**Background**

Small and middle-sized assembly plants glue filters, lamp housings and display boxes by hand with hot melt. The beads vary and operators get burnt. These plants need a cantilever hot melt dispensing robot that carries its own melter and glue gun and stands beside an existing conveyor or fixture. It is a middle-priced machine, built to order, about 120 a year.

**Goals**

- Travel of 600 mm front to back and 340 mm sideways at 500 mm/s, and 100 mm vertically at 100 mm/s.
- Carry 10 kg at the tool mount, so that plants can fit other tools.
- Return to a taught point within 0.1 mm.
- Lay a round bead of 2 mm at full speed, with glue at up to 200 °C and 60 bar.
- Hold at least 5 litres of glue. An operator standing on the floor fills it, at no more than 1,400 mm.
- Take a second heated hose and gun later without new electrics.
- Let the operator change nozzle and glue filter without emptying the tank.

**Constraints**

- The work lies to the right of the machine, with its glued faces 1,000 to 1,080 mm above the floor. Nothing may stand on the floor there.
- The feet stand within 850 x 600 mm. The machine weighs no more than 230 kg, and two people can roll it to another line.
- Supply is one 230 V, 16 A single-phase socket and shop air at 6 bar.
- If power or air fails, or someone presses the emergency stop, the tool must not drop and glue must stop. The glue may stay hot.
- Electrical equipment follows EN 60204-1. The plant provides the guarding round the line.
- Use is indoors, in two shifts, with some dust and glue threads in the air.

---

**1. Loads from the far end of the arm**

Nothing may stand on the right, so the tool hangs from one side. The worst case is the arm's slide run right out with 10 kg on it. I allow 7 kg for the slide itself, so 17 kg, and 29 kg for everything that moves front to back. These are estimates, still to be weighed. Reaching 500 mm/s in 0.2 s takes 2.5 m/s², or 29 x 2.5 = 73 N front to back and 17 x 2.5 = 43 N sideways. The bead needs 3.1 mm² x 500 mm/s = 1.6 cm³/s.

**2. The melter stands on the table**

The cabinet's top is 700 x 520 mm, 815 mm up. The melter, 337 mm wide, takes its left side and the axes its right.

Putting the melter inside the cabinet loses. The electrical plate and its units leave about 310 mm of depth for a melter 520 mm deep, and the lid would be under the table. On top, the lid lies at 1,226 mm.

Columns 212 mm high lift the axes so that the nozzle works from 998 to 1,098 mm.

**3. Two rails under the arm**

At full reach the slide stands 405 mm from the middle of the front-to-back axis (Y): 17 x 9.81 x 0.405 = 68 N m.

- On one 20 mm rail the balls would take this across about 20 mm, or 3.4 kN, and any give shows at the arm's end.
- Two modules 125 mm apart take it as 68 / 0.125 = 540 N up and down.

Two motors could fall out of step and skew the arm. One 86 mm stepper therefore turns both belts through a link shaft.

**4. A closed beam takes the twist**

The load hangs about 190 mm ahead of the arm's beam: 17 x 9.81 x 0.19 = 32 N m. The linear module is an open trough, with only about 2 % of a closed tube's torsional stiffness. Alone it would let the nozzle sag about 3 mm. A 50 x 100 x 5 mm aluminium box behind it twists 32,000 x 290 / (26,000 x 1.3 million) = 0.00027 rad, which lowers the nozzle by 0.06 mm, before its access holes are counted.

**5. Belts for the long strokes, a screw for the lift**

A 10 mm lead screw would need 3,000 rpm for 500 mm/s, too fast for a stepper. A 20-tooth 5 mm belt pulley moves 100 mm a turn and needs 300 rpm. Its radius is 15.9 mm, and I count on half the holding torque.

| Axis | Needed | Available |
|---|---|---|
| Y | 73 N plus drag | 2.25 N m / 0.0159 m = 141 N |
| X, sideways | 43 N plus drag | 0.95 / 0.0159 = 60 N |
| Z, vertical | 13 kg x 9.81 = 128 N | about 280 N through the screw |

A belt on Z would ask 128 x 0.0159 = 2.0 N m of a 1.2 N m motor. A 12 x 10 mm ball screw needs 0.2 N m. The motor turns it through a short toothed belt, and with the brake on the motor a broken belt would let the tool drop. The 0.5 N m spring-applied brake therefore sits on the screw's upper end, where it holds 314 N without power.

**6. Melting and pumping**

The tank is a finned aluminium casting lined with PTFE, with four 400 W heaters in its floor. It stands on ceramic spacers. Its screws slide in 7.5 mm holes, because each foot moves about 0.55 mm as the tank heats.

The gear pump hangs in the glue and gives 3 cm³ a turn, or 3 cm³/s at 60 rpm. At 70 bar it needs 3 cm³ x 7 MPa / 2π = 3.3 N m. The gearmotor could give 20, so the inverter limits it to 5. A heated manifold carries filter, bypass and two outlets, one of them plugged.

**7. A gun that shuts without air**

A 3 mm needle closes a carbide seat. At 70 bar the glue lifts it with 49 N and the seals drag with up to 47 N. The spring pushes with 118 N when hot, so it closes alone. Air at 6 bar on the 22 mm piston opens it with 224 N. The seat has its own holder, so the valve stays shut while the nozzle is off. The solenoid valve stands 99 mm above the hot block on two tubes.

**8. Hose and cables**

Most of the arm's cables and its air tube run in two drag chains. The heated hose is 42 mm thick and the larger chain 26 mm high, so the hose runs outside. It is clipped at both ends and slides through a steel ring on the X slide, with a free loop behind.

**9. Stop circuit**

The stop cuts the axes' supply and, through the inverter's safe torque off, the pump. Brake and needle close by their springs. Heaters stay on. The melter's base, hood, front and rear each have an earth stud.

**Making, at 120 machines a year**

- Frame: steel tube, mostly 40 x 40 x 3, sawn and welded. Nuts are set after coating.
- Panels and hood: laser cut or punched, then bent. Flanges stop short of the corners.
- Module bodies and covers: 6063 extrusion. One section serves all four modules, which spreads the dies' cost. The rail's seat and shoulder are milled in one set-up.
- The axes' carriages, plates and blocks: 6061, milled mostly from one or two sides.
- Tank: sand cast with 2° draft, since the volume doesn't carry a die and milling would waste most of a block.
- Shafts, needle and nozzle: turned. The needle is hardened and ground.
- Bought: rails, belts, ball screw, motors, pump, heaters, hose, chains and all controls but the motion board.

**Assembly and service**

1. Weld and coat the frame, then fit feet, castors, electrics and top plate.
2. Build the melter and each module aside.
3. Stand the columns on the table and screw down the left Y module on its dowels.
4. Set the right module beside it, fit the saddle and run it from end to end. Tighten the module, then clamp the link coupling.
5. Add arm, Z unit and gun.
6. Lift the melter on, connect the hose, close the panels and test.

The filter lifts out through the deck under the lid. With the hood off, the pump unit lifts out whole.

**Check against the brief**

The model that follows doesn't yet have the wider hose arch, the screw sensor and the dust seals asked for below. They hold up its release, and so does the buyer's answer on X travel.

- Travel: Y 600 and Z 100 mm met. X is met only in part. The full 340 mm needs the gun raised, because it then passes over the Y modules with 8 mm to spare. Beside the modules with the gun right down, about 225 mm remain if the gun plate keeps 5 mm clear of them. The buyer must say whether that is enough. If not, the arm must reach 340 - 225 = 115 mm further out, and its twist and the load on the Y rails have to be worked out again.
- Speeds: motor forces suffice on paper before drag; to be tested. X has only 17 N left for drag, which must be measured; beyond that it needs a stronger motor.
- Payload 10 kg, centred where the gun hangs: the Y rails, screw and brake carry it by calculation. The rails take about 540 + 460 N of tilt and 280 N of weight, on blocks for 17.8 kN each. The arm's single 15 mm rail takes about 22 N m of twist; to be tested.
- Return within 0.1 mm: to be tested. A full motor step is 0.5 mm on X and Y, so this rests on microstepping, and there are no encoders.
- Bead: pump flow met, 3 against 1.6 cm³/s. Pressure loss with real glue is to be tested.
- Glue at 200 °C and 60 bar: the pump is rated for 70 bar, the hose for 158 bar and 230 °C; to be tested.
- Tank: met, about 6.3 litres to the rim with the pump in it, against 5.
- Filling height: met, 1,226 of 1,400 mm.
- Second hose and gun: met but for the current. Outlet, socket, relays and controllers are in place, and (3,200 + 370) W / 230 V = 15.5 A, close to the limit, without the power factor of motor supply and inverter. Their input currents must be added up; above 16 A the zones must heat by turns. On one output both glue valves could only open together, so the control board has an output for each. The valve lead through the drag chains has four cores, and its free pair ends at the solenoid valve.
- Nozzle and filter changes: met. The seat holder keeps the valve shut, and the filter stands above the tank's rim.
- Work height: met over the outer 225 mm of X travel, 998 to 1,098 mm.
- Feet: met, 745 x 515 within 850 x 600 mm.
- Mass: met, about 200 of 230 kg, on four castors; rolling by two people is to be tried.
- Supply: 13.9 A as delivered, open until those currents are known. Air: met, 224 N at 6 bar against 155 N of spring at full lift and 47 N of drag.
- Safe stop: springs apply the brake and close the needle; to be tested. The Z brake grips the ball screw itself, so it holds the tool even with a broken belt. The controller releases it only while Z moves. One risk remains: if the belt breaks during such a move, the tool can run down by up to 100 mm before the brake closes. The weight loads the belt with only 0.2 N m / 0.0115 m = 17 N. Even so, a sensor on the screw must close the brake when the belt breaks.
- EN 60204-1: to be tested.
- Price: not costed.

Two more weak spots remain. The hose arches over the Z unit at a radius of only about 105 mm, so its life must be tested. A crack there would spray hot glue, so the arch must be widened to the radius that the hose's maker allows for constant bending, with the steel ring set further back. Covers and the rail blocks' wipers are the only seals against dust. The modules' side slots need brush strips, and the fans' slots filter mats. Life in two shifts has yet to be worked out for belts, chains and seals.

design.py (build123d, millimetres) builds the pieces and their assembly, and ends with product, the parts list, where each made piece names the folder of its shop programs. Its other words: bodies: what moves as one, the first standing still; joins: how the copies of a body hold; joints: a tree, each at 0 in the pose drawn; stops: copies that meet at the end of a range; couples: gears, screws, belts and cables; springs: their two ends; cables: drawn only; order: each copy with the way it comes from, and how far; show: about six seconds of the product at work; slings: cloth or cord fast to two bodies; yearly: how many are made in a year; spec: the ratings, loads, sizes and flows of such a product; drives: what moves each axis; tools: tool points with their payload; unit: two parts of one bought reducer or screw; tolerances: datums, sizes and fits that matter, by piece. Part 1 of 6:

FILE: design.py
"""Cantilever hot melt dispensing robot: cabinet, melter, twin Y modules, X arm, Z slide and glue gun."""
import math
from collections import defaultdict
from functools import cache

from build123d import *


# Cabinet: x = 0 in its middle, y = 0 at the top plate's front edge
CAB_W, CAB_D, TABLE_Z, TABLE_T = 700, 520, 815, 10
TUBE, TUBE_WALL, TUBE_R = 40, 3, 3
FRAME_Y, FRAME_Z, HEAD_Z = 50, 77, 670  # the frame's front, its underside, the underside of the head rails
FRAME_TOP, SILL_Z = TABLE_Z - TABLE_T, FRAME_Z + TUBE
POST_X, POST_YS = (CAB_W - TUBE) / 2, (FRAME_Y + TUBE / 2, CAB_D - TUBE / 2)
MID_Y, CROSS_L, SIDE_L = (FRAME_Y + CAB_D) / 2, CAB_W - 2 * TUBE, CAB_D - FRAME_Y - 2 * TUBE
SHEET, PANEL_GAP, PANEL_DEEP = 1.5, 3, 20
EDGE_BREAK = 0.3  # on the cut edges that a hand meets
HEAD_GAP = 2  # over the front and side panels; rubber washers take it up
CROSS_SCREW, SIDE_SCREW, SCREW_IN = 200, 120, 12  # panel screws along the rails and in from their faces
TABLE_SCREWS = [(-332, 22), (-14, 22), (332, 22), (-332, 465), (332, 465)]
BEAM_H = 20
FASCIA = [(0, 810), (-18, 810), (-57, 759), (-57, 738), (-23, 738)]
APRON_Y, APRON_Z = FASCIA[-1][0], 681
BUTTON_XS, STOP_X, BUTTON_HOLE = (53, 126, 272), 199, 22.3
ROCKER_X, ROCKER_Z, ROCKER_CUT = 272, 702, (30.2, 22.2)
CORNER_T, FOOT_D, CASTOR_X, CASTOR_IN, CASTOR_STEM, CASTOR_WHEEL, CASTOR_TRAIL = 10, 85, 217, 14, 12, 52, 26
CORNER_Z, FLOOR_SCREW = FRAME_Z - CORNER_T, (50, 48)
DOOR_DEEP, HINGE_OUT, HINGE_ZS, LOCK_X, LOCK_Z, LOCK_FLATS, CAM_Z = 12, 5, (200, 590), 268, 400, 16, -16.2
FAN_PITCH, FAN_Z = 71.5, 560  # the cabinet fan's height
PLATE_X, PLATE_ZS, PLATE_Y = 321, (226, 656), FRAME_Y + TUBE + 2  # the electrical plate's screws and face
GLAND_XS, GLAND_Z, PENDANT_X, AIR_X, REGULATOR_SCREWS = (-260, -120, 150, 195), 738, 260, 30, [(-28, 12), (28, 12)]
# Units on the electrical plate: x, z, length, height, depth
UNITS = {"Motor supply": [(-185, 250, 215, 115, 50)], "Logic supply": [(50, 250, 129, 97, 30)], "Mains filter": [(215, 250, 75, 50, 32)],
         "Y driver": [(-215, 400, 140, 52, 97)], "Stepper driver": [(-50, 400, 118, 34, 76), (100, 400, 118, 34, 76)]}
DIN_X, DIN_Z, DIN_L, DIN_SCREW = -150, 560, 280, 128  # top hat rail 35 x 7.5 to EN 60715
DIN_SIZES = {"Breaker": (36, 82, 70), "Contactor": (45, 78, 86), "Safety relay": (22.5, 100, 110), "Terminals": (74, 56, 42), "Heater contactor": (45, 78, 86), "Fuse holder": (36, 82, 64),
             "Manifold controller": (22.5, 82, 70)}
DIN_UNITS = {"Breaker": -95, "Contactor": -45, "Safety relay": 0, "Terminals": 65}  # along the rail
DRIVERS = [("Y driver", 0), ("Stepper driver", 0), ("Stepper driver", 1)]
BOARD, BOARD_R, BOARD_T, BOARD_HOLES, BOARD_AT, BOARD_UP = (160, 100), 2, 1.6, (150, 90), (170, 560), 10
PLUGS = {"24 V": (-60, -41), "Y driver": (-25, -42), "X driver": (0, -42), "Z driver": (25, -42), "Pendant": (-73, 0), "Start": (58, 42), "Pause": (46, 42), "Ready": (34, 42), "Alarm": (54, -4),
         "Y home": (20, 42), "X home": (6, 42), "Z home": (-8, 42), "Brake": (-24, 42), "Valve": (-36, 42), "Pump": (-48, 42), "Stop relay": (-60, 42)}  # on the board
EARTH_AT, FRAME_EARTH, DOOR_EARTH = (-290, 480), (-CROSS_L / 2, 490, 480), (-265, CAB_D - SHEET, 430)

# Columns and their plates
STAND_X, COLUMN, COLUMN_PITCH, COLUMN_YS, COLUMN_H, SLOT_PITCH = 217.5, 80, 93, (118, 460), 212, 40
PLATE_T, FOOT_PLATE, FOOT_HOLES = 15, (204, 96), (188, 56)
MODULE_PITCH, FRONT_PLATE, REAR_PLATE = 125, (-30, 165), (413, 723)
MODULE_Z = TABLE_Z + 2 * PLATE_T + COLUMN_H
BRACKET_W, BRACKET_LEG, BRACKET_T, BRACKET_HOLE = 55, 38, 8, 27
COLUMN_SCREWS = [(side * (COLUMN_PITCH / 2 + k * SLOT_PITCH / 2), k * SLOT_PITCH / 2) for side in (-1, 1) for k in (-1, 1)]
BRACKET_X = (COLUMN_PITCH + SLOT_PITCH) / 2
FIX_U, Y_FIX_US, Y_FIX_YS, Y_DOWEL_YS = 33, (-33, 6.5), (72, 156, 422, 700), (118, 660)  # screws and dowels in the modules' floors
DOWEL_L, DOWEL_TIGHT, DOWEL_FREE = 12, 4.97, 5.02  # 5 mm dowels are pressed into one piece and slide into the next
DOWEL_SLOT = (9, 7)  # where two stand far apart, the second goes into a slot: its length and depth
SHELF_W, SHELF_END, SHELF_LIP, SHELF_T, SHELF_YS = 77, 560, 24, 3, (-12, 140, 435, 540)

# The linear module's section, shared by all axes: x along it, y across, z up from its base
MOD_W, MOD_H, MOD_FLOOR, MOD_WALL, PORT_U, PORT_WS = 100, 45, 7, 4, 43, (9.5, 40)
WALL_LINE_WS, WALL_LINE = (11, 37), 0.6  # fine grooves along the walls
LEDGE_W, LEDGE_U = 9.5, -5.5  # the floor is extruded so high as far as here; the rail's seat and its datum shoulder are milled into that ledge
COVER_W, COVER_TOP, COVER_EDGE, COVER_T, COVER_SKIRT, COVER_SCREW = 79, 63, 58, 2.5, 54.5, 15.5
CAP_T, BUFFER_L, BUFFER_W, HEAD_BUFFER_W = 10, 15, 48, 37
WING_OUT, WING_IN, WING_TOP, WING_SCREW, WEB = 51, 41.5, 66, 46, (47, 53)
WING_DOWELS, BLOCK_LIP = [(-40, WING_SCREW), (40, -WING_SCREW)], (1.2, 3)  # the lip lies against the Y blocks' datum side
# Profile rails: width, height, waist, screw, counterbore and its depth, block height, gap, width, length, holes along and across
RAILS = {20: (20, 17.5, 14.6, 5, 9.5, 8.5, 30, 4.6, 44, 77.5, 36, 32), 15: (15, 15, 11, 4, 7.5, 5.3, 28, 4.3, 34, 61.4, 26, 26),
         "15 short": (15, 12.5, 11, 4, 7.5, 5.3, 24, 4.5, 34, 40, 0, 26)}
RAIL_PITCH, RAIL_SCREW_L = 60, {"Y": 14, "X": 16, "Z": 12}
# Length of the body; rail size, place across, start and length; carriage length, its blocks and its screws; where the carriage stands
AXES = {"Y": dict(length=800, rail=20, u=-15.5, start=10, run=780, carriage=160, blocks=(-40, 40), screws=(-65, 65), pose=580),
        "X": dict(length=604, rail=15, u=-21, start=102, run=500, carriage=124, blocks=(-31, 31), screws=(-56, 56), pose=325),
        "Z": dict(length=200, rail="15 short", u=-21, start=4, run=192, carriage=89, blocks=(-24, 24), screws=(-34, 34), pose=50.5)}
Y_RANGE, X_RANGE, Z_RANGE = (-480, 120), (-140, 200), (0, 100)  # the controller's limits; rubber stops stand 2 to 7 past them
# Toothed belts: pitch, pulley teeth, width, back and land from the pitch line, tooth depth
BELT_5M, BELT_3M = (5, 20, 15, 1.17, 0.57, 2.0), (3, 24, 9, 0.8, 0.38, 1.15)
PULLEY_R = BELT_5M[0] * BELT_5M[1] / (2 * math.pi)
BELT_BACK, BELT_TIP = PULLEY_R + BELT_5M[3], PULLEY_R - BELT_5M[4] - BELT_5M[5]
HUB_TO_BELT, IDLER_L, CLAMP, CLAMP_HOLES = 18, 22, (60, 29, 6), (50, 22)
SEAT, SEAT_MOUTH, SHAFT_R, RETAINER_PITCH = 22, 23, 5.005, 30  # 22 H7 and 10 k6 for 6900 and 708 bearings
BEARING_W, END_FLOAT, SHOULDER_D, HUB_L = 6, 0.2, 12, 11  # a jaw coupling's shafts go no deeper than its hubs
Y_COUPLING, SMALL_COUPLING, CLAMP_HUB = (30, 35), (25, 34), (8.5, 4)  # diameter and length; a clamp hub's screw, off the axis and above its slit
COUPLING_WAY = SMALL_COUPLING[0] + 0.5  # through the drive head's wall, for the press's anvil and then the link coupling
HEAD_DOWELS, Y_JACK, X_JACK = [(-44, 3.5), (44, 3.5)], (29, 3.5), (575, 2, 4)  # a jack screw bears on a pin in the floor: the pin's place, and the screw's height
PIN_SEAT = 7.97  # reamed for the idlers' pressed pins
HEAD_L, Y_BELT_U, Y_SHAFT_W, Y_IDLER_S, FORK_H, FORK_FOOT = 50, 22.5, 25.5, 45, 26, 9
Y_DRIVE_S, Y_FORK_SCREWS = AXES["Y"]["length"] + HEAD_L / 2, [(12, Y_BELT_U - 7.5), (12, Y_BELT_U + 7.5)]
Y_MOUNT_L, Y_MOUNT_HOLES, Y_BEARING_US, Y_SHAFT, Y_LINK = 71, (38, 18), (-3, MOD_W / 2 - BEARING_W - END_FLOAT), (-16, 71), (-4, 97)
Y_MOUNT_RELIEF, Y_CLAMP_S = 5, 10  # the motor mount's corner is cut back so deep, and the belt clamp lies so far behind the carriage's middle: the buffers have their whole stroke
X_BELT_U, X_BELT_W, X_DRIVE_S, X_IDLER_S, X_SHAFT = 20, 26, 45, 580, (-40, 36)
X_MOUNT, X_MOUNT_HOLES, X_BEARING_SPAN, X_IDLER_SCREWS = (74, 57, 73), (60, 20), 26, [(555, 14), (555, 26)]
X_CLAMP_S, X_STOP, X_STOP_AT, X_STOP_SCREWS = -31, (22, 28, 42), (90, -14), 16  # the belt clamp on the carriage; the block that ends the travel
Z_SCREW_U, Z_SCREW_W, Z_LEAD, Z_NUT_S, Z_SUPPORT_S, Z_PULLEY_S, Z_BELT_C = 18, 26, 10, 8, (153, 171), 179, 66
BEARING_NIP = 0.4  # the ball screw's bearing pair stands so far out of its support, so that the retainer clamps the outer rings
Z_MOTOR_S, Z_ANGLE, Z_SUPPORT_SCREWS, NUT_PCD = 176, (60, 74, 40, 6), 26, 32
# The brake stands on the upper end cap, round the ball screw's end: its diameter, length and counterbores, its hub's diameter and length, and its screws
Z_BRAKE_S, Z_BRAKE, BRAKE_HUB, BRAKE_PITCH = AXES["Z"]["length"] + CAP_T, (46, 28, 4), (16, 12), 27
NEMA23, NEMA34 = (56.4, 47.14, 38.1, 8, 21), (86, 69.6, 73, 14, 37)  # flange, hole pitch, pilot, shaft and its length
SENSOR_GAP, FLAG_H, Y_SENSOR_Y, Y_FLAG_Y, X_SENSOR, X_FLAG_S = 1, 6, 673, 550, (515, 24), -10  # each flag still covers its switch when the carriage lies on its buffer
Z_SENSOR, Z_SENSOR_W, Z_SENSOR_L = (184, -34), 10.5, 30  # it senses the upper ball block from behind
Y_START, ARM_X, ARM_Y, SADDLE_T, ADAPTER_T, Z_START = -20, 98, 505, 10, 12, 1138
SADDLE_Z, SADDLE_Y = MODULE_Z + WING_TOP, Y_START + AXES["Y"]["pose"]
ARM_Z, Z_X, Z_Y = SADDLE_Z + SADDLE_T + MOD_W / 2 + 0.5, ARM_X + AXES["X"]["pose"], ARM_Y - WING_TOP - ADAPTER_T
# The box beam behind the arm: its tube, what is milled off its two seats, its ends, and its screws and dowels along the arm
ARM_BEAM, ARM_SKIM, ARM_BEAM_SS, ARM_SENSOR_HOLE = (50, 100, 5), 0.5, (87, 545), 18
ARM_SCREW_SS, ARM_DOWEL_SS, ARM_FOOT_SS, ARM_FOOT_DOWELS = range(100, 533, 108), (130, 490), (107, 162, 217), [(95, 12), (225, 12)]
ARM_BEAM_Y, ARM_BEAM_Z = ARM_Y + ARM_BEAM[0] / 2 - ARM_SKIM, SADDLE_Z + SADDLE_T + ARM_BEAM[1] / 2 - ARM_SKIM
Z_FIX_SS, Z_CHAIN_SCREWS = (20, 75), [(155, -35), (169, -35)]
# Drag chains: width, height, link pitch, centre-line radius, lower run and upper run
Y_CHAIN, X_CHAIN = (52, 26, 25, 70, 325, 350), (35, 20, 19, 40, 525, 163)
Y_CHAIN_AT, X_CHAIN_AT = (61, 205, MODULE_Z + SHELF_T), (616, 520, ARM_Z + MOD_W / 2 + SHELF_T)
X_ARM_T, Y_KEY_S = 5, 300  # the narrow chain's arm; where the Y belt clamps stand when they are undone from below
X_ARM_IN, HOSE_TAB, HOSE_TAB_SCREW = 16, (143, 48, 45), (25, 35)  # that arm's inner edge; its tab for the hose: where it bends down, length and angle
HOSE_BRACKET, HOSE_BRACKET_T, HOSE_BRACKET_ZS, HOSE_BRACKET_SCREWS, HOSE_BRACKET_CLIP = (40, 72), 5, (-5, 58), [(19, 20), (41, 20)], 57  # on the Y motor's mount
FIXED_CLIP_TURN = -30  # the hose's rear clip on its screw
GUIDE_RING, GUIDE_RING_OUT, HOSE_LEAN = (60, 8), 47.5, 7  # the ring that the hose slides through: bore and rod, its centre from the screw, and the hose from that centre
CHAIN_SCREW_IN, TRAY_SCREW_SS, TRAY_SCREW_W, Y_ARM_SCREWS = 10, (100, 330, 590), 22, [(121, 522), (121, 555)]

# Gun: x = 0 at its block's left face, y = 0 in the plane of its passages, z = 0 at its underside
GUN_AT, GUN, GUN_FRONT, GUN_PLATE_T = (421, 296, 1028), (54, 46, 77), -26, 8
GUN_PLATE = [(360, 1064), (376, 1064), (376, 1051), (397, 1051), (397, 1064), (476, 1064), (476, 1262), (360, 1262)]
SPARE_HOLES, CLIP_AT, SPARE_PLUG_AT = [(414, 1088), (412, 1141)], (463, 1252), (469, 335, 1333)
LOOP_BAND_AT, LOOP_BAND_WAY, LEAD_TIE_AT = (496, 305, 1390), (1, 0, -2), (468, 334, 1350)  # a tape band on the air tube, and a tie on the spare lead
ROD_D, ROD_Z, ROD_FRONT, CLAMP_SCREWS = 18, 93, -13, [(19, 2), (19, 14)]
DOWEL_R, DOWEL_IN = 6.2, 3  # the dowel that clocks the rod
ROOM_Y, GUN_EARTH = GUN_FRONT + 14, (23, 48)  # the floor of the wiring room, and the earth stud in it
HOSE_X, INLET_Z, OUTLET_Z, RISER_X, AIR_XS, AIR_ZS, GLAND_AT = -44, 56, 16, 17, (31, 47), (41, 53.5), (36, -18)
HEATER_AT, GUN_HEATER_L, TANK_HEATER_L = (31, 30), 26, 80
COVER_HOLES, GUN_COVER_T, COVER_BAND, VALVE_SCREW = (45, 68), 2, (52, 7, 0.5), (9, 28)
VALVE, VALVE_Z, CYLINDER_Z, VALVE_CAP_H, VALVE_CAP_HOLES, PISTON_D, STEM_D, NEEDLE_LIFT = 28, (1, 59), 39, 14, 21, 22, 3, 2
VALVE_X, PROBE_AT, SOLENOID_Z, NOZZLE_Z = GUN[0] + VALVE / 2, (8, 35), 176, -30
NOZZLE_HEX, HOLDER_ZS, NOZZLE_NUT_ZS, NOZZLE_NUT_THREAD, TIP_D, TIP_FLANGE = 16, (-9, -2), (-14, -3), (12, 1), 5, (10.5, 3)
# 70 bar of glue pushes the open needle up with 49 N and its seals drag with up to 47 N; the spring shuts it with 127 N (118 N hot), and 6 bar of air lifts it with 224 N
PISTON_ZS, PISTON_BOSS, SPRING_TOP, SPRING_D, SPRING_WIRE, SPRING_FREE = (43.5, 48.5), (12, 52), 67.5, 17.5, 2.2, 28
GUIDE_D, GUIDE_ZS, GLUE_SEAL_H, SEAL_LIP, WEEP_Z, WEEP_D = 8, (23, 32), 3, 0.2, 28, 2  # the needle's bush between the glue seal and the air seal
SEAT_D, SEAT_ZS, SEAT_R, HOLDER_THREAD, CAP_SPIGOT, CAP_LEAD = 5, (-2, 1), 0.75, 8, 4, 0.4
ENTRY_D, ENTRY_Z, LEAD_IN, LEAD_IN_R = 22.6, 51.5, 15, 1  # the cylinder's wider mouth, and its lead-in to ISO 3601-2 with a rounded edge
CAP_GLAND, CAP_MOUTH, CAP_MOUTH_LEAD, STEM_MOUTH, STEM_MOUTH_LEAD = 25, 25.6, 20, 6, 30  # the cap seal's gland; its and the stem seal's lead-in, by diameter and angle
SEAL_DEEP, SEAL_RADIAL, SEAL_WIDE = 1.15, 1.25, 2.1  # a 1.5 cord's recess in a face, and its gland round a bore
SLEEVE_D, SLEEVE_Z, SLEEVE_STRAIGHT, SLEEVE_BEND, SLEEVE_PITCH, HOSE_D = 54, 132, 130, (250, 27), 6, 42
HOSE_CLIP_W, HOSE_CLIP_T, HOSE_CLIP_OUT, SLEEVE_CLIP_Z = 20, 2, 11, 1250  # lined P-clips: width, thickness and the screw's distance from the hose
CUFF_SLOT, CUFF_SLOT_Z = (12, 2.5), 23
G18, G14, JIC = (9.728, 0.907), (13.157, 1.337), (14.288, 1.411)  # G1/8, G1/4 and 9/16-18: diameter and pitch

# Melter: x = 0 in its middle, y = 0 at the crease of its front, z = 0 on its base plate
MELTER_AT, MELT_W, MELT_D, MELT_H, SKIN, BAND_W = (-164, 20, 855), 337, 520, 363, 2, 25
CHIN_Y, CREASE_Z, BROW_Y, BROW_R, SILL_H, DECK_Y = 12, 93, 81, 45, 22, 172
BASE_T, BASE_LEDGE, BASE_D, SKID_X, SKID_T, SKID_W, SKID_YS = 3, 13, 505, 135, 4, 32, (100, 400)
WINDOW, WINDOW_T, RECESS, STUDS = (260, 196), 123, 10, (272, 208)  # the window's middle lies WINDOW_T up the slope
CONTROLLERS, CONTROLLER_CUT = [(-92, 49), (-41, 49), (10, 49), (-92, -24), (-41, -24)], 45
KEYPAD_AT, KEYPAD, KEYPAD_SCREW, PUSH_AT, SWITCH_AT = (90, 40), (61, 103), 44, [(88, -43), (88, -78)], [(-94, -77), (-44, -77)]
LOUVRE, LOUVRE_Y, LOUVRE_ZS, MELT_FAN = (80, 11, 4), 320, range(36, 310, 18), (110, 62)
MOTOR_FAN = (228, 305)  # in the left wall, it blows on the pump's motor
HOOD_SCREW_IN, REAR_SCREW_ZS, FLANGE, FRONT_SCREW_X, FRONT_SCREW_Y = 13, (40, 320), 20, 131, 163
HOOD_LUG, HOOD_LUG_T, HOOD_SCREW_YS, HOOD_SCREW_Z = (14, 18), 8, (45, 245, 490), 8  # flush screws hold the hood from the sides
SILL_PIN, SILL_PIN_D, SILL_PIN_L = (100, 26), 6, 4  # the front stands on two pins, and lifts off them when its top screws are out
LID, LID_Y, HANDLE, HANDLE_Y = (283, 257, 8), 253, (85, 42, 14), 486
LINER_H, LINER_LEAD, LINER_PLAY, LID_KEY, HOPPER_GAP = 18, (5, 8), 1, 25, 1  # the liner's tapered foot; the corner that keys it; the hopper ends so far under the deck
PARTITION_Y, RELAYS, INVERTER_AT, PARTITION_SCREWS = 180, [(-120 + 52 * k, 180) for k in range(5)], (-70, 70), [(-80, 168), (80, 168)]
TANK, TANK_Y, TANK_Z, TANK_WALL, TANK_FLOOR, TANK_RIM, TANK_DRAFT, TANK_FILLET = (250, 290, 128), 340, 15, 8, 14, (10, 15), 2, 3
FIN_YS, HEATER_YS, TANK_EARTH_Y, TANK_FEET, RIM_SCREW_YS = (-10, 35, 80), (-70, 70), -20, (180, 220), (-125, -40, -5, 120)
TANK_FOOT_HOLE = 7.5  # in the base: the tank's screws, lightly tightened, slide in these as it grows with the heat
DRAIN_Z, DRAIN_Y, SPOUT_OUT = 12, 141.5, 29.5  # the drain valve in the tank's rear wall; its spout hangs behind the base
PUMP_Y, PUMP_Z, PUMP_PLATE, PIPE_X, MOTOR_HOLES, SPACER_H = 272, (34, 70), (270, 135, 8), 70, 73.5, 15
PUMP_SHAFT_D, COLLAR, SPIGOT, TUBE_HOLES = 15, (20, 6), (36, 3), 32.5  # the pump's and the gearmotor's shafts, and their collars; the support tube's spigots and screws
PUMP_STUB, MOTOR_STUB, SHAFT_KEY, SHAFT_FLOAT = 20, 32, (5, 2, 14), 0.2  # those shafts' lengths; their keys' width, height and length; the play of the sleeve between them
MANIFOLD, MANIFOLD_SCREWS, FILTER_X, RETURN_Y = (56, 120, 40, 120), [(63, -26), (86, 30), (104, -26)], 98, 18
BYPASS_Z, GALLERY_Z, FILTER_SEAT, PORT_ZS = 14, 18, (24, 30), (38, 98)  # heights in the manifold; two outlets, one for the hose and one plugged
MANIFOLD_HEATER, MANIFOLD_SENSOR, MANIFOLD_EARTH, LAGGING_T = (72, -18), (70, 16), (108, -28), 8
FILTER_HEAD, FILTER_STEM = 10, (17, 86)  # the stem's flats and length: it ends just under the lid
MELTER_DIN_Z, MELTER_DIN_UNITS, MELTER_EARTH = 309, {"Terminals": -60, "Heater contactor": 20, "Fuse holder": 80, "Manifold controller": 111}, (-125, 272)
SUPPLY_HOLE, POWER_HOLE, LOOM_HOLE, REAR_EARTH = (-100, 240), (-50, 240), (118, 236), (-125, 290)  # every wire passes the partition by one of three grommets
BASE_EARTH, HOOD_EARTH, FRONT_EARTH, FACEPLATE_EARTH = (-125, 54, 0), (SKIN - MELT_W / 2, 125, 300), (-100, 135, MELT_H - SKIN), (25, -40)
HOPPER = (-112, 50, 328, 477)
TANK_TOP = TANK_Z + TANK[2]
RIM_X = TANK[0] / 2 + 1
SLOPE = math.atan2(BROW_Y, MELT_H - CREASE_Z)

PX, NX, PY, NY, UP, DOWN = (1, 0, 0), (-1, 0, 0), (0, 1, 0), (0, -1, 0), (0, 0, 1), (0, 0, -1)
CUT, LOW = Mode.SUBTRACT, (Align.CENTER, Align.CENTER, Align.MIN)
CLEAR = {3: 3.4, 4: 4.5, 5: 5.5, 6: 6.6, 8: 9}  # clearance holes
CBORE = {3: 6.5, 4: 8, 5: 9.5, 6: 11, 8: 14.5}  # counterbores for cap screws
CLINCH = {3: 4.2, 4: 5.4, 6: 8.7}  # holes for self-clinching nuts
RIVET_NUTS = {5: (7, 9.8, 5.5), 6: (9, 11.2, 6.5)}  # hole, length when set, thread length
PITCH = {3: 0.5, 4: 0.7, 5: 0.8, 6: 1, 8: 1.25, 10: 1.5, 12: 1.75, 16: 2}


# ---------------------------------------------------------------- features

def at(point=(0, 0, 0), z=UP, x=None):
    """A place whose own z points along z."""
    return Location(Plane(origin=point, z_dir=z, x_dir=x or (PY if abs(z[0]) > 0.9 else PX)))


def grid(a, b, x=0, y=0):
    return [(x + i * a / 2, y + k * b / 2) for i in (-1, 1) for k in (-1, 1)]


def level(points, z):
    return [(x, y, z) for x, y in points]


def block(x0, x1, y0, y1, z0, z1, mode=Mode.ADD):
    with Locations(((x0 + x1) / 2, (y0 + y1) / 2, (z0 + z1) / 2)):
        Box(abs(x1 - x0), abs(y1 - y0), abs(z1 - z0), mode=mode)


def rods(d, points, way, length, mode=Mode.ADD):
    with Locations(*[at(p, way) for p in points]):
        Cylinder(d / 2, length, align=LOW, mode=mode)


def holes(d, points, way, depth, bore=None, sink=None):
    """Holes from points along way; bore is a counterbore's diameter and depth, sink a 90 degree countersink's diameter."""
    rods(d, points, way, depth, CUT)
    if bore:
        rods(bore[0], points, way, bore[1], CUT)
    if sink:
        mouth = bore[0] if bore else d
        with Locations(*[at(p, way) for p in points]):
            Cone(sink / 2, mouth / 2, (sink - mouth) / 2, align=LOW, mode=CUT)


def hexagon(flats, z0, z1, mode=Mode.ADD, place=Location()):
    with BuildSketch(Plane(place * Pos(0, 0, z0))) as sketch:
        RegularPolygon(flats / 2, 6, major_radius=False)
    extrude(sketch.sketch, z1 - z0, mode=mode)


def outline(points):
    """A face through (x, y) or (x, y, corner radius)."""
    corners = []
    for before, here, after in zip(points[-1:] + points[:-1], points, points[1:] + points[:1]):
        p, r = Vector(here[:2]), here[2] if len(here) > 2 else 0
        a, b = (Vector(before[:2]) - p).normalized(), (Vector(after[:2]) - p).normalized()
        half = math.radians(a.get_angle(b)) / 2
        corners.append([p + a * r / math.tan(half), p + (a + b).normalized() * (r / math.sin(half) - r), p + b * r / math.tan(half)] if r else [p])
    edges = []
    for corner, following in zip(corners, corners[1:] + corners[:1]):
        if len(corner) > 1:
            edges.append(Edge.make_three_point_arc(*corner))
        if (corner[-1] - following[0]).length > 1e-6:
            edges.append(Edge.make_line(corner[-1], following[0]))
    return Face(Wire(edges))


def rounded(x0, x1, y0, y1, r):
    return outline([(x0, y0, r), (x1, y0, r), (x1, y1, r), (x0, y1, r)])


def beside(points, t):
    """The polyline that runs t to the left of points."""
    ways = [(Vector(b[:2]) - Vector(a[:2])).normalized() for a, b in zip(points, points[1:])]
    lefts = [Vector(-w.Y, w.X) for w in ways]
    moved = [Vector(p[:2]) + (a + b) * t / (1 + a.dot(b)) for p, a, b in zip(points, lefts[:1] + lefts, lefts + lefts[-1:])]
    return [(p.X, p.Y) for p in moved]


def strip(points, t, r=None):
    """The section of a sheet t thick that lies left of points, bent to the inside radius r (t if left out, or a point's own)."""
    near, far = [points[0][:2]], beside(points, t)
    for k in range(1, len(points) - 1):
        a, b, c = (Vector(p[:2]) for p in points[k - 1:k + 2])
        inside, left = points[k][2] if len(points[k]) > 2 else r or t, (b - a).cross(c - b).Z > 0
        near.append((b.X, b.Y, inside + t * left))
        far[k] = (*far[k], inside + t * (not left))
    return outline(near + [points[-1][:2]] + far[::-1])


def prism(face, axis, start, end, mode=Mode.ADD):
    """Extrudes a face along X (drawn in y, z), Y (drawn in x, z) or Z."""
    plane, way = {"X": (Plane.YZ.offset(start), PX), "Y": (Plane.XZ.offset(-start), PY), "Z": (Plane.XY.offset(start), UP)}[axis]
    extrude(plane.location * face, end - start, dir=way, mode=mode)


def turned(profile, mode=Mode.ADD):
    """Revolves (radius, z) points about z."""
    revolve(Plane.XZ.location * outline(profile), Axis.Z, mode=mode)


def pan(w, h, deep, t):
    """A sheet w x h on z = 0 with four flanges bent up."""
    relief = 2 * t + 0.5
    prism(strip([(-w / 2, deep), (-w / 2, 0), (w / 2, 0), (w / 2, deep)], t), "Y", relief - h / 2, h / 2 - relief)
    prism(strip([(-h / 2, deep), (-h / 2, 0), (h / 2, 0), (h / 2, deep)], t), "X", relief - w / 2, w / 2 - relief)


def slots(places, length, width, z0, z1, angle=0):
    with BuildSketch(Plane.XY.offset(z0)) as sketch:
        with Locations(*places):
            SlotOverall(length, width, rotation=angle)
    extrude(sketch.sketch, z1 - z0, mode=CUT)


def deburred(piece, t, where=lambda point: True):
    """A large piece of sheet t thick with its square cut edges broken, but for its round holes'; they are brushed on the flat blank."""
    with BuildPart() as sheet:
        add(piece)
        normals = defaultdict(list)
        for face in sheet.faces():
            for edge in face.edges():
                if edge.length > t + 0.1 and not edge.is_closed and where(edge @ 0.5):
                    normals[edge].append(face.normal_at(edge @ 0.5))
        chamfer([edge for edge, both in normals.items() if abs(both[0].dot(both[-1])) < 0.01], EDGE_BREAK)
    return sheet.part


def fan_slots():
    """A round field of vent slots for an 80 mm fan: height and length of each."""
    return [(v, 2 * round(math.sqrt(37 ** 2 - v * v))) for v in range(-30, 31, 10)]


# ---------------------------------------------------------------- cabinet

def square_tube(length, h=TUBE):
    """A steel tube along x; its screw holes vent it while it is welded."""
    prism(rounded(-TUBE / 2, TUBE / 2, -h / 2, h / 2, TUBE_R), "X", -length / 2, length / 2)
    block(-length / 2, length / 2, TUBE_WALL - TUBE / 2, TUBE / 2 - TUBE_WALL, TUBE_WALL - h / 2, h / 2 - TUBE_WALL, CUT)


def nut_seats(d, points, way):
    """Holes in a tube's wall for rivet nuts that lie flush."""
    holes(RIVET_NUTS[d][0], points, way, TUBE_WALL, sink=RIVET_NUTS[d][0] + 1)


def make_post():
    middle = (FRAME_Z + FRAME_TOP) / 2
    with BuildPart() as post:
        square_tube(FRAME_TOP - FRAME_Z)
        nut_seats(5, [(z - middle, POST_X - PLATE_X, TUBE / 2) for z in PLATE_ZS], DOWN)
    return post.part


def make_rail(length, screw, top_screw=None):
    with BuildPart() as rail:
        square_tube(length)
        nut_seats(5, [(x, SCREW_IN - TUBE / 2, TUBE / 2) for x in (-screw, screw)], DOWN)
        if top_screw:
            nut_seats(6, [(x, top_screw[1], -TUBE / 2) for x in (-top_screw[0], top_screw[0])], UP)
    return rail.part


def make_cross_rail():
    return make_rail(CROSS_L, CROSS_SCREW)


def make_side_rail():
    return make_rail(SIDE_L, SIDE_SCREW)


def make_top_rail():
    x, y = TABLE_SCREWS[-1]
    return make_rail(SIDE_L, SIDE_SCREW, (y - MID_Y, POST_X - x))


def make_console_beam():
    with BuildPart() as beam:
        square_tube(CAB_W - 2 * SHEET, BEAM_H)
        nut_seats(6, [(x, y - FRAME_Y + TUBE / 2, BEAM_H / 2) for x, y in TABLE_SCREWS[:3]], DOWN)
    return beam.part


def make_corner_plate():
    """Under each post: the levelling foot's thread at the origin, and the castor's."""
    with BuildPart() as plate:
        prism(rounded(-16, 148, -16, 62, 4), "Z", -CORNER_T / 2, CORNER_T / 2)
        holes(16, [(0, 0, CORNER_T / 2)], DOWN, CORNER_T)
        holes(CASTOR_STEM, [(POST_X - CASTOR_X, CASTOR_IN, CORNER_T / 2)], DOWN, CORNER_T)
        holes(5, [(*FLOOR_SCREW, CORNER_T / 2)], DOWN, CORNER_T)
    return plate.part


def floor_screws():
    return grid(2 * (POST_X - FLOOR_SCREW[0]), POST_YS[1] - POST_YS[0] - 2 * FLOOR_SCREW[1])


def make_floor():
    with BuildPart() as floor:
        prism(rounded(2 - CROSS_L / 2, CROSS_L / 2 - 2, 2 - SIDE_L / 2, SIDE_L / 2 - 2, 5), "Z", 0, SHEET)
        holes(CLEAR[6], level(floor_screws(), 0), UP, SHEET)
    return floor.part


def skid_screws():
    return [(side * (SKID_X - SKID_W / 2 - 3), y) for side in (-1, 1) for y in SKID_YS]


def make_top_plate():
    with BuildPart() as plate:
        prism(rounded(-CAB_W / 2, CAB_W / 2, 0, CAB_D, 2), "Z", -TABLE_T, 0)
        holes(CLEAR[6], level(TABLE_SCREWS, 0), DOWN, TABLE_T, sink=13.5)
        holes(6, [(x, y, 0) for mid in COLUMN_YS for x, y in grid(*FOOT_HOLES, STAND_X, mid)], DOWN, TABLE_T)
        holes(CLEAR[6], [(MELTER_AT[0] + x, MELTER_AT[1] + y, 0) for x, y in skid_screws()], DOWN, TABLE_T)
    return plate.part


def fascia_place(x):
    """On the middle of the sloping face, z pointing out."""
    (y0, z0), (y1, z1) = FASCIA[1:3]
    return at((x, (y0 + y1) / 2, (z0 + z1) / 2 - TABLE_Z), (0, z1 - z0, y0 - y1), PX)


def make_fascia():
    with BuildPart() as fascia:
        prism(strip([(y, z - TABLE_Z) for y, z in FASCIA], SHEET), "X", SHEET - CAB_W / 2, CAB_W / 2 - SHEET)
        with Locations(*[fascia_place(x) for x in (*BUTTON_XS, STOP_X)]):
            Cylinder(BUTTON_HOLE / 2, 4 * SHEET, mode=CUT)
    return fascia.part


def make_apron():
    with BuildPart() as apron:
        prism(strip([(APRON_Y, FASCIA[-1][1] + SHEET - APRON_Z), (APRON_Y, 0), (FRAME_Y, 0)], SHEET), "X", SHEET - CAB_W / 2, CAB_W / 2 - SHEET)
        with Locations((ROCKER_X, APRON_Y, ROCKER_Z - APRON_Z)):
            Box(ROCKER_CUT[0], 4 * SHEET, ROCKER_CUT[1], mode=CUT)
    return apron.part


def make_cheek():
    shape = [FASCIA[0], *[(*p, 2 * SHEET) for p in FASCIA[1:4]], FASCIA[4], (APRON_Y, APRON_Z, 2 * SHEET), (FRAME_Y, APRON_Z), (FRAME_Y, FRAME_TOP), (0, FRAME_TOP)]
    with BuildPart() as cheek:
        prism(outline([(p[0], p[1] - APRON_Z, *p[2:]) for p in shape]), "X", -SHEET / 2, SHEET / 2)
    return cheek.part


def panel_screws(h, screw):
    holes(CLEAR[5], [(x, -h / 2, SCREW_IN) for x in (-screw, screw)], PY, SHEET)
    holes(CLEAR[5], [(x, h / 2, SCREW_IN) for x in (-screw, screw)], NY, SHEET)


FRONT_H, SIDE_H = HEAD_Z - SILL_Z - HEAD_GAP, FRAME_TOP - TUBE - SILL_Z - HEAD_GAP
SIDE_FAN = FAN_Z - SILL_Z - SIDE_H / 2


def make_front_panel():
    with BuildPart() as panel:
        pan(CROSS_L - 2 * PANEL_GAP, FRONT_H, PANEL_DEEP, SHEET)
        panel_screws(FRONT_H, CROSS_SCREW)
    return panel.part


def make_side_panel():
    with BuildPart() as panel:
        pan(SIDE_L - 2 * PANEL_GAP, SIDE_H, PANEL_DEEP, SHEET)
        panel_screws(SIDE_H, SIDE_SCREW)
        for v, length in fan_slots():
            slots([(0, SIDE_FAN + v), (0, v - SIDE_FAN)], length, 6, 0, SHEET)
        holes(CLEAR[4], level(grid(FAN_PITCH, FAN_PITCH, 0, SIDE_FAN), 0), UP, SHEET)
    return panel.part


def make_door():
    with BuildPart() as door:
        pan(CROSS_L - 2 * PANEL_GAP, HEAD_Z - SILL_Z - 2 * PANEL_GAP, DOOR_DEEP, SHEET)
        with BuildSketch() as cut_out:  # its flats keep the lock from turning
            with Locations((LOCK_X, LOCK_Z - (HEAD_Z + SILL_Z) / 2)):
                Circle(9.6)
                Rectangle(20, LOCK_FLATS + 0.2, mode=Mode.INTERSECT)
        extrude(cut_out.sketch, SHEET, mode=CUT)
    return door.part


def make_lock_tab():  # the door shuts on it and the cam turns behind it
    with BuildPart() as tab:
        prism(outline([(0, -25), (0, 25), (-22, 25, 4), (-22, -25, 4)]), "Z", 0, 3)
    return tab.part


GLAND_SCREW_ZS = (HEAD_Z + SCREW_IN, FRAME_TOP - TUBE + SCREW_IN)
GLAND_PLATE_SCREWS = [(x, 0, z - GLAND_Z) for x in (-CROSS_SCREW, CROSS_SCREW) for z in GLAND_SCREW_ZS]


def make_gland_plate():
    with BuildPart() as plate:
        prism(rounded(-CROSS_L / 2, CROSS_L / 2, HEAD_Z + 3 - GLAND_Z, FRAME_TOP - 15 - GLAND_Z, 3), "Y", 0, 2)
        holes(CLEAR[5], GLAND_PLATE_SCREWS, PY, 2)
        holes(25.3, [(x, 0, 0) for x in GLAND_XS], PY, 2)
        holes(16.3, [(PENDANT_X, 0, 0)], PY, 2)
        holes(CLINCH[4], [(AIR_X + x, 0, z) for x, z in REGULATOR_SCREWS], PY, 2)
    return plate.part


def unit_screws(x, z, length, *_):
    return [(x - length / 2 - 6, z), (x + length / 2 + 6, z)]


UNIT_SCREWS = [p for units in UNITS.values() for unit in units for p in unit_screws(*unit)]
PLATE_NUTS = UNIT_SCREWS + [(DIN_X - DIN_SCREW, DIN_Z), (DIN_X + DIN_SCREW, DIN_Z), EARTH_AT]


def make_electrical_plate():
    with BuildPart() as plate:
        prism(rounded(-PLATE_X - 10, PLATE_X + 10, PLATE_ZS[0] - 56, PLATE_ZS[1] + 12, 5), "Y", -2, 0)
        holes(CLEAR[5], [(x, 0, z) for x in (-PLATE_X, PLATE_X) for z in PLATE_ZS], NY, 2)
        holes(CLINCH[4], [(x, 0, z) for x, z in PLATE_NUTS], NY, 2)
        holes(CLINCH[3], [(x, 0, z) for x, z in grid(*BOARD_HOLES, *BOARD_AT)], NY, 2)
    return plate.part


def make_control_board():
    with BuildPart() as board:
        prism(rounded(-BOARD[0] / 2, BOARD[0] / 2, -BOARD[1] / 2, BOARD[1] / 2, BOARD_R), "Z", 0, BOARD_T)
        holes(3.2, level(grid(*BOARD_HOLES), 0), UP, BOARD_T)
    return board.part


# ---------------------------------------------------------------- columns and plates

def column_section():
    """Outline and voids of the 80 x 80 profile with eight 8 mm slots."""
    half, edge = COLUMN / 2, []
    side = [(-half + 1.5, -half)]
    for x in (-SLOT_PITCH / 2, SLOT_PITCH / 2):
        flank = [(4.1, 0), (4.1, 4), (9.5, 4), (9.5, 6.5), (4, 12.3)]
        side += [(x - u, v - half) for u, v in flank] + [(x + u, v - half) for u, v in flank[::-1]]
    side.append((half - 1.5, -half))
    corner, voids, middle = [(-37, -37), (-32, -37), (-32, -32), (-37, -32)], [], []
    heart = [(7.5, -36.5), (7.5, -31), (12.5, -25.5), (12.5, -12.5), (25.5, -12.5), (31, -7.5), (36.5, -7.5)]
    for _ in range(4):
        edge, middle, voids = edge + side, middle + heart, voids + [corner]
        side, corner, heart = ([(-y, x) for x, y in points] for points in (side, corner, heart))
    return edge, voids + [middle]


def make_column():
    edge, voids = column_section()
    with BuildPart() as column:
        prism(outline(edge), "Z", 0, COLUMN_H)
        for void in voids:
            prism(outline(void), "Z", 0, COLUMN_H, CUT)
        holes(6.8, level(grid(SLOT_PITCH, SLOT_PITCH), 0), UP, COLUMN_H)
        holes(8, level(grid(SLOT_PITCH, SLOT_PITCH), 0), UP, 24)
        holes(8, level(grid(SLOT_PITCH, SLOT_PITCH), COLUMN_H), DOWN, 24)
    return column.part


def make_foot_plate():
    with BuildPart() as plate:
        prism(rounded(-FOOT_PLATE[0] / 2, FOOT_PLATE[0] / 2, -FOOT_PLATE[1] / 2, FOOT_PLATE[1] / 2, 2), "Z", 0, PLATE_T)
        holes(CLEAR[6], level(grid(*FOOT_HOLES), PLATE_T), DOWN, PLATE_T, bore=(CBORE[6], 7))
        holes(CLEAR[8], level(COLUMN_SCREWS, 0), UP, PLATE_T, bore=(CBORE[8], 9))
    return plate.part


def module_screws(side):
    """In the left (-1) or the right (1) Y module's floor, across from the stand's middle."""
    return [(side * MODULE_PITCH / 2 - u, y) for u in Y_FIX_US for y in Y_FIX_YS]


Y_DOWELS = [(-MODULE_PITCH / 2 - Y_FIX_US[1], y) for y in Y_DOWEL_YS]  # the left module is the master; the right one is set to it


def make_module_plate(span, column_y, way):
    """y = 0 over its columns; way is the side on which its brackets stand."""
    half = (MODULE_PITCH + MOD_W) / 2
    with BuildPart() as plate:
        prism(rounded(-half, half, span[0] - column_y, span[1] - column_y, 2), "Z", -PLATE_T, 0)
        holes(CLEAR[8], level(COLUMN_SCREWS, 0), DOWN, PLATE_T, bore=(CBORE[8], 9))
        holes(6, [(x, y - column_y, 0) for x, y in module_screws(-1) + module_screws(1) if span[0] < y < span[1]], DOWN, PLATE_T)
        holes(8, [(x, way * (COLUMN / 2 + BRACKET_HOLE), 0) for x in (-BRACKET_X, BRACKET_X)], DOWN, PLATE_T)
        holes(5, [(-half, y - column_y, -PLATE_T / 2) for y in SHELF_YS if span[0] < y < span[1]], PX, 10)
        dowel = [(x, y - column_y) for x, y in Y_DOWELS if span[0] < y < span[1]]
        if way > 0:
            slots(dowel, DOWEL_SLOT[0], DOWEL_FREE, -DOWEL_SLOT[1], 0, 90)
            holes(8, [(0, Y_SENSOR_Y - column_y, 0)], DOWN, PLATE_T)
        else:
            holes(DOWEL_FREE, level(dowel, 0), DOWN, DOWEL_L / 2 + 2)
    return plate.part


def make_front_module_plate():
    return make_module_plate(FRONT_PLATE, COLUMN_YS[0], -1)


def make_rear_module_plate():
    return make_module_plate(REAR_PLATE, COLUMN_YS[1], 1)


def angle_section(a, b, t):
    return outline([(0, 0), (a, 0), (a, t), (t, t), (t, b), (0, b)])


def make_column_bracket():
    with BuildPart() as bracket:
        prism(angle_section(BRACKET_LEG, BRACKET_LEG, BRACKET_T), "X", -BRACKET_W / 2, BRACKET_W / 2)
        holes(CLEAR[8], [(0, BRACKET_HOLE, 0)], UP, BRACKET_T)
        holes(CLEAR[8], [(0, 0, BRACKET_HOLE)], PY, BRACKET_T)
    return bracket.part


def chain_screws(chain, lower):
    """The two screws in an end link: along the chain from the bend's centre, and across."""
    return [(CHAIN_SCREW_IN - chain[4 if lower else 5], side * (chain[0] / 2 - 6)) for side in (-1, 1)]


SHELF_X = STAND_X - (MODULE_PITCH + MOD_W) / 2


def make_chain_shelf():
    with BuildPart() as shelf:
        prism(strip([(-SHELF_W, SHELF_LIP), (-SHELF_W, 0), (-SHELF_T, 0), (-SHELF_T, -PLATE_T - 8)], SHELF_T), "Y", FRONT_PLATE[0], SHELF_END)
        holes(CLEAR[5], [(0, y, -PLATE_T / 2) for y in SHELF_YS], NX, SHELF_T)
        holes(CLEAR[4], [(Y_CHAIN_AT[0] + u - SHELF_X, Y_CHAIN_AT[1] - s, 0) for s, u in chain_screws(Y_CHAIN, True)], UP, SHELF_T)
    return shelf.part


# ---------------------------------------------------------------- linear modules

PORTS = [(u, w) for u in (-PORT_U, PORT_U) for w in PORT_WS]


def rail_shoulder(axis):
    return AXES[axis]["u"] - RAILS[AXES[axis]["rail"]][0] / 2


def body_section(shoulder):
    half, inner = MOD_W / 2, MOD_W / 2 - MOD_WALL
    lines = [p for w in WALL_LINE_WS for p in ((half, w - WALL_LINE), (half - WALL_LINE, w), (half, w + WALL_LINE))]
    wall = [(half - 0.8, 0), (half, 0.8), *lines, (half, MOD_H - 1.5), (half - 1.5, MOD_H), (40, MOD_H), (38.7, MOD_H - 1.3), (38.7, 37.5), (41, 35.3), (inner, 33.5), (inner, 16), (41, 14.2), (38.7, 12)]
    floor = [(38.7, MOD_FLOOR + 1), (37.7, MOD_FLOOR), (shoulder, MOD_FLOOR), (shoulder, LEDGE_W), (-38.7, LEDGE_W)]
    return wall + floor + [(-u, w) for u, w in wall[::-1]]


def rail_screws(axis):
    a = AXES[axis]
    count = int((a["run"] - 14) // RAIL_PITCH) + 1
    return [(a["start"] + a["run"] / 2 + (k - (count - 1) / 2) * RAIL_PITCH, a["u"]) for k in range(count)]

def module_body(axis):
    """The extruded trough, its screw ports tapped at both ends and its floor milled and tapped for the rail."""
    length = AXES[axis]["length"]
    prism(outline(body_section(rail_shoulder(axis))), "X", 0, length)
    holes(3.3, [(0, u, w) for u, w in PORTS], PX, length)
    holes(4, [(0, u, w) for u, w in PORTS], PX, 18)
    holes(4, [(length, u, w) for u, w in PORTS], NX, 18)
    holes(RAILS[AXES[axis]["rail"]][3], level(rail_screws(axis), 0), UP, MOD_FLOOR)


Y_FLOOR_DOWELS = [(y - Y_START, Y_FIX_US[1], 0) for y in Y_DOWEL_YS]


def make_y_body():
    with BuildPart() as body:
        module_body("Y")
        holes(CLEAR[6], [(y - Y_START, u, LEDGE_W) for y in Y_FIX_YS for u in Y_FIX_US], DOWN, LEDGE_W, bore=(CBORE[6], LEDGE_W - MOD_FLOOR))
        holes(DOWEL_TIGHT, Y_FLOOR_DOWELS + [(Y_JACK[0], Y_BELT_U, 0)], UP, MOD_FLOOR)
        holes(3.02, [(AXES["Y"]["length"], u, w) for u, w in HEAD_DOWELS], NX, 7)
        holes(5, level(Y_FORK_SCREWS, 0), UP, MOD_FLOOR)
        holes(CLEAR[6], level(grid(*CLAMP_HOLES, Y_KEY_S, Y_BELT_U), 0), UP, MOD_FLOOR)  # a key reaches the belt clamp through them
    return body.part


ARM_SCREWS = [(s, u) for s in ARM_SCREW_SS for u in (-FIX_U, FIX_U)]
STOP_SCREWS = [(X_STOP_AT[0], X_STOP_AT[1] + side * X_STOP_SCREWS / 2) for side in (-1, 1)]


def make_x_body():
    with BuildPart() as body:
        module_body("X")
        holes(6, level(ARM_SCREWS, 0), UP, LEDGE_W)
        holes(DOWEL_TIGHT, [(s, 0, 0) for s in ARM_DOWEL_SS] + [(*X_JACK[:2], 0)], UP, MOD_FLOOR)
        holes(5, level(grid(*X_MOUNT_HOLES, X_DRIVE_S, X_BELT_U) + X_IDLER_SCREWS, 0), UP, MOD_FLOOR)
        holes(18.5, [(X_DRIVE_S, X_BELT_U, 0)], UP, MOD_FLOOR)
        holes(5, level(STOP_SCREWS, 0), UP, MOD_FLOOR)
        holes(8, [(*X_SENSOR, 0)], UP, MOD_FLOOR)
        holes(3, [(s, MOD_W / 2, TRAY_SCREW_W) for s in TRAY_SCREW_SS], NY, MOD_WALL)
    return body.part


Z_FIX = [(s, u) for s in Z_FIX_SS for u in (-FIX_U, FIX_U)]
SUPPORT_SCREWS = [(sum(Z_SUPPORT_S) / 2 - 2, Z_SCREW_U + side * Z_SUPPORT_SCREWS / 2) for side in (-1, 1)]
Z_NOTCH = (Z_PULLEY_S + 6, Z_SCREW_U - 17, Z_SCREW_U + 17, 3.5)  # the belt's way through the floor: start, sides, corner radius


def make_z_body():
    s, u0, u1, r = Z_NOTCH
    with BuildPart() as body:
        module_body("Z")
        holes(6, level(Z_FIX, 0), UP, LEDGE_W)
        holes(DOWEL_TIGHT, [(s, 0, 0) for s in Z_FIX_SS], UP, MOD_FLOOR)
        holes(CLEAR[5], level(SUPPORT_SCREWS, 0), UP, MOD_FLOOR)
        holes(5, [(*Z_SENSOR, 0)], UP, LEDGE_W)
        holes(4, level(Z_CHAIN_SCREWS, 0), UP, LEDGE_W)
        prism(rounded(s, AXES["Z"]["length"] + 10, u0, u1, r), "Z", 0, MOD_FLOOR, CUT)
    return body.part


def crown(u):
    """Height of the cover's top at u."""
    rise = COVER_TOP - COVER_EDGE
    r = (COVER_W ** 2 / 4 + rise ** 2) / (2 * rise)
    return COVER_TOP - r + math.sqrt(r * r - u * u)


def cover_section():
    half, inner = COVER_W / 2, COVER_W / 2 - COVER_T
    with BuildSketch() as section:
        with BuildLine():
            ThreePointArc((-half, COVER_EDGE), (0, COVER_TOP), (half, COVER_EDGE))
            ThreePointArc((-inner, crown(inner) - COVER_T), (0, COVER_TOP - COVER_T), (inner, crown(inner) - COVER_T))
            for side in (-1, 1):
                Polyline((side * half, COVER_EDGE), (side * half, COVER_SKIRT), (side * inner, COVER_SKIRT), (side * inner, crown(inner) - COVER_T))
        make_face()
    return section.sketch.face()


def module_end(axis):
    return AXES[axis]["length"] + HEAD_L * (axis == "Y")


def cover_screws(axis):
    return [(s, u, crown(u) - 0.4) for s in (-CAP_T / 2, module_end(axis) + CAP_T / 2) for u in (-COVER_SCREW, COVER_SCREW)]


def make_cover(axis):
    with BuildPart() as cover:
        prism(cover_section(), "X", -CAP_T, module_end(axis) + CAP_T)
        chamfer(cover.faces().filter_by(Axis.X).edges(), EDGE_BREAK)  # the sawn ends are brushed
        holes(CLEAR[3], [(s, u, w + 1) for s, u, w in cover_screws(axis)], DOWN, 2 * COVER_T, sink=6.72 + 2)
    return cover.part


def make_y_cover():
    return make_cover("Y")


def make_x_cover():
    return make_cover("X")


def make_z_cover():
    return make_cover("Z")


def make_end_cap():
    """x = 0 is the face on the module."""
    half, inner, shoulder = MOD_W / 2, COVER_W / 2 - COVER_T, MOD_H + 1
    with BuildPart() as cap:
        with BuildSketch(Plane.YZ):
            with BuildLine():
                ThreePointArc((-inner, crown(inner) - COVER_T), (0, COVER_TOP - COVER_T), (inner, crown(inner) - COVER_T))
                Polyline((inner, crown(inner) - COVER_T), (inner, 0), (-inner, 0), (-inner, crown(inner) - COVER_T))
            make_face()
            add(outline([(-half, 0, 2), (half, 0, 2), (half, shoulder, 4), (inner - 0.3, shoulder, 3.5), (inner - 0.3, COVER_TOP), (0.3 - inner, COVER_TOP), (0.3 - inner, shoulder, 3.5), (-half, shoulder, 4)]), mode=Mode.INTERSECT)
            add(outline([(-half, 0, 2), (half, 0, 2), (half, shoulder, 4), (inner - 0.3, shoulder, 3.5), (inner - 0.3, shoulder + 5), (0.3 - inner, shoulder + 5), (0.3 - inner, shoulder, 3.5), (-half, shoulder, 4)]))
        extrude(amount=-CAP_T)
        holes(CLEAR[4], [(-CAP_T, u, w) for u, w in PORTS], PX, CAP_T, bore=(CBORE[4], 4))
        holes(3, [(-CAP_T / 2, u, COVER_TOP - COVER_T) for u in (-COVER_SCREW, COVER_SCREW)], DOWN, 10)
        holes(4, [(0, 0, BUFFER_W)], NX, 8)
    return cap.part


def make_brake_cap():  # the Z module's upper end cap: the ball screw passes through it to the brake
    with BuildPart() as cap:
        add(make_end_cap())
        holes(9, [(-CAP_T, -Z_SCREW_U, Z_SCREW_W)], PX, CAP_T)
        holes(3, [(-CAP_T, u, w) for u, w in grid(BRAKE_PITCH, BRAKE_PITCH, -Z_SCREW_U, Z_SCREW_W)], PX, 8)
    return cap.part


def block_holes(size):
    return sorted(set(grid(*RAILS[size][10:])))


def block_screws(axis):
    a = AXES[axis]
    return [(s + x, a["u"] + y) for s in a["blocks"] for x, y in block_holes(a["rail"])]


def wing_screws(axis):
    return [(s, u) for s in AXES[axis]["screws"] for u in (-WING_SCREW, WING_SCREW)]


def block_top(axis):
    return MOD_FLOOR + RAILS[AXES[axis]["rail"]][6]


def carriage(axis):
    """A web under the cover, a belly on the ball blocks and two wings that stand out through the slots."""
    a, rail = AXES[axis], RAILS[AXES[axis]["rail"]]
    half, screw = a["carriage"] / 2, rail[3]
    block(-half, half, -WING_OUT, WING_OUT, WEB[0], WING_TOP)
    block(-half, half, -WING_IN, WING_IN, WEB[1], WING_TOP, CUT)
    block(-half, half, a["u"] - rail[8] / 2, a["u"] + rail[8] / 2, block_top(axis), WEB[0])
    holes(CLEAR[screw], level(block_screws(axis), WEB[1]), DOWN, WEB[1], bore=(CBORE[screw] - 0.5, 5 if screw == 5 else 6))
    holes(5, level(wing_screws(axis), WING_TOP), DOWN, 15)


Y_CLAMP_W = Y_SHAFT_W + BELT_BACK


def make_y_carriage():
    half, side, end, r = AXES["Y"]["carriage"] / 2, AXES["Y"]["u"] + RAILS[20][8] / 2, CLAMP[0] / 2, 6.5
    lip, out = side + BLOCK_LIP[0], Y_BELT_U + CLAMP[1] / 2
    with BuildPart() as slide:
        carriage("Y")
        block(-half, half, side, lip, block_top("Y") - BLOCK_LIP[1], WEB[0])
        prism(Pos(Y_CLAMP_S, 0) * outline([(-end - r, side), (end + r, side), (end + r, lip), (end, lip, r), (end, out), (-end, out), (-end, lip, r), (-end - r, lip)]), "Z", Y_CLAMP_W, WEB[0])
        holes(4, level(grid(*CLAMP_HOLES, Y_CLAMP_S, Y_BELT_U), WEB[1]), DOWN, WEB[1] - Y_CLAMP_W)
        holes(DOWEL_TIGHT, level(WING_DOWELS, WING_TOP), DOWN, DOWEL_L / 2 + 2)
    return slide.part


X_CLAMP_U = (-3.4, X_BELT_U - BELT_BACK)
X_CLAMP_SCREWS = [(X_CLAMP_S + s, round(sum(X_CLAMP_U) / 2, 1)) for s in (-20, 20)]


def make_x_carriage():
    with BuildPart() as slide:
        carriage("X")
        holes(CLEAR[4], level(X_CLAMP_SCREWS, WEB[1]), DOWN, WEB[1] - WEB[0], sink=9)
        holes(6, [(X_FLAG_S, X_SENSOR[1], WEB[1])], DOWN, WEB[1] - WEB[0])
        holes(DOWEL_TIGHT, level(WING_DOWELS, WING_TOP), DOWN, DOWEL_L / 2 + 2)
    return slide.part


NUT_BLOCK_S = (Z_NUT_S + 10, Z_NUT_S + 40)
NUT_BLOCK_SCREWS = [(NUT_BLOCK_S[0] + 21, Z_SCREW_U + side * 12) for side in (-1, 1)]
NUT_SCREWS = grid(NUT_PCD * math.sqrt(0.5), NUT_PCD * math.sqrt(0.5), Z_SCREW_U, Z_SCREW_W)


def make_z_carriage():
    with BuildPart() as slide:
        carriage("Z")
        holes(CLEAR[5], [(s - AXES["Z"]["pose"], u, WEB[1]) for s, u in NUT_BLOCK_SCREWS], DOWN, WEB[1] - WEB[0], sink=11.2)
    return slide.part


def make_belt_clamp():
    """Its ribs lie between the belt's teeth; the two lands beside the belt stop on the carriage."""
    length, width, t = CLAMP
    with BuildPart() as clamp:
        block(-length / 2, length / 2, -width / 2, width / 2, -t, BELT_BACK - BELT_TIP)
        block(-length / 2, length / 2, -BELT_5M[2] / 2 - 0.25, BELT_5M[2] / 2 + 0.25, BELT_5M[5] - 0.2, t, CUT)
        for k in range(int(length / BELT_5M[0])):
            s = (k + 0.5) * BELT_5M[0] - length / 2
            prism(rounded(s - 1.9, s + 1.9, -BELT_5M[2] / 2 - 0.25, BELT_5M[2] / 2 + 0.25, 1.6), "Z", 0, t, CUT)
        holes(CLEAR[4], level(grid(*CLAMP_HOLES), -t), UP, 2 * t)
    return clamp.part


def make_clamp_block():  # hangs under the X carriage
    with BuildPart() as hanger:
        block(X_CLAMP_S - CLAMP[0] / 2, X_CLAMP_S + CLAMP[0] / 2, *X_CLAMP_U, X_BELT_W - CLAMP[1] / 2, WEB[0])
        holes(4, [(s, X_CLAMP_U[1], w) for s, w in grid(*CLAMP_HOLES, X_CLAMP_S, X_BELT_W)], NY, 10)
        holes(4, level(X_CLAMP_SCREWS, WEB[0]), DOWN, 10)
    return hanger.part


STOP_BUFFER_W = 41


def make_stop_block():  # its buffer keeps the X carriage on the rail
    length, width, height = X_STOP
    with BuildPart() as stop:
        prism(rounded(-length / 2, length / 2, -width / 2, width / 2, 2), "Z", 0, height)
        holes(CLEAR[5], [(0, side * X_STOP_SCREWS / 2, height) for side in (-1, 1)], DOWN, height, bore=(CBORE[5], 8))
        holes(4, [(length / 2, 0, STOP_BUFFER_W - MOD_FLOOR)], NX, 9)
    return stop.part
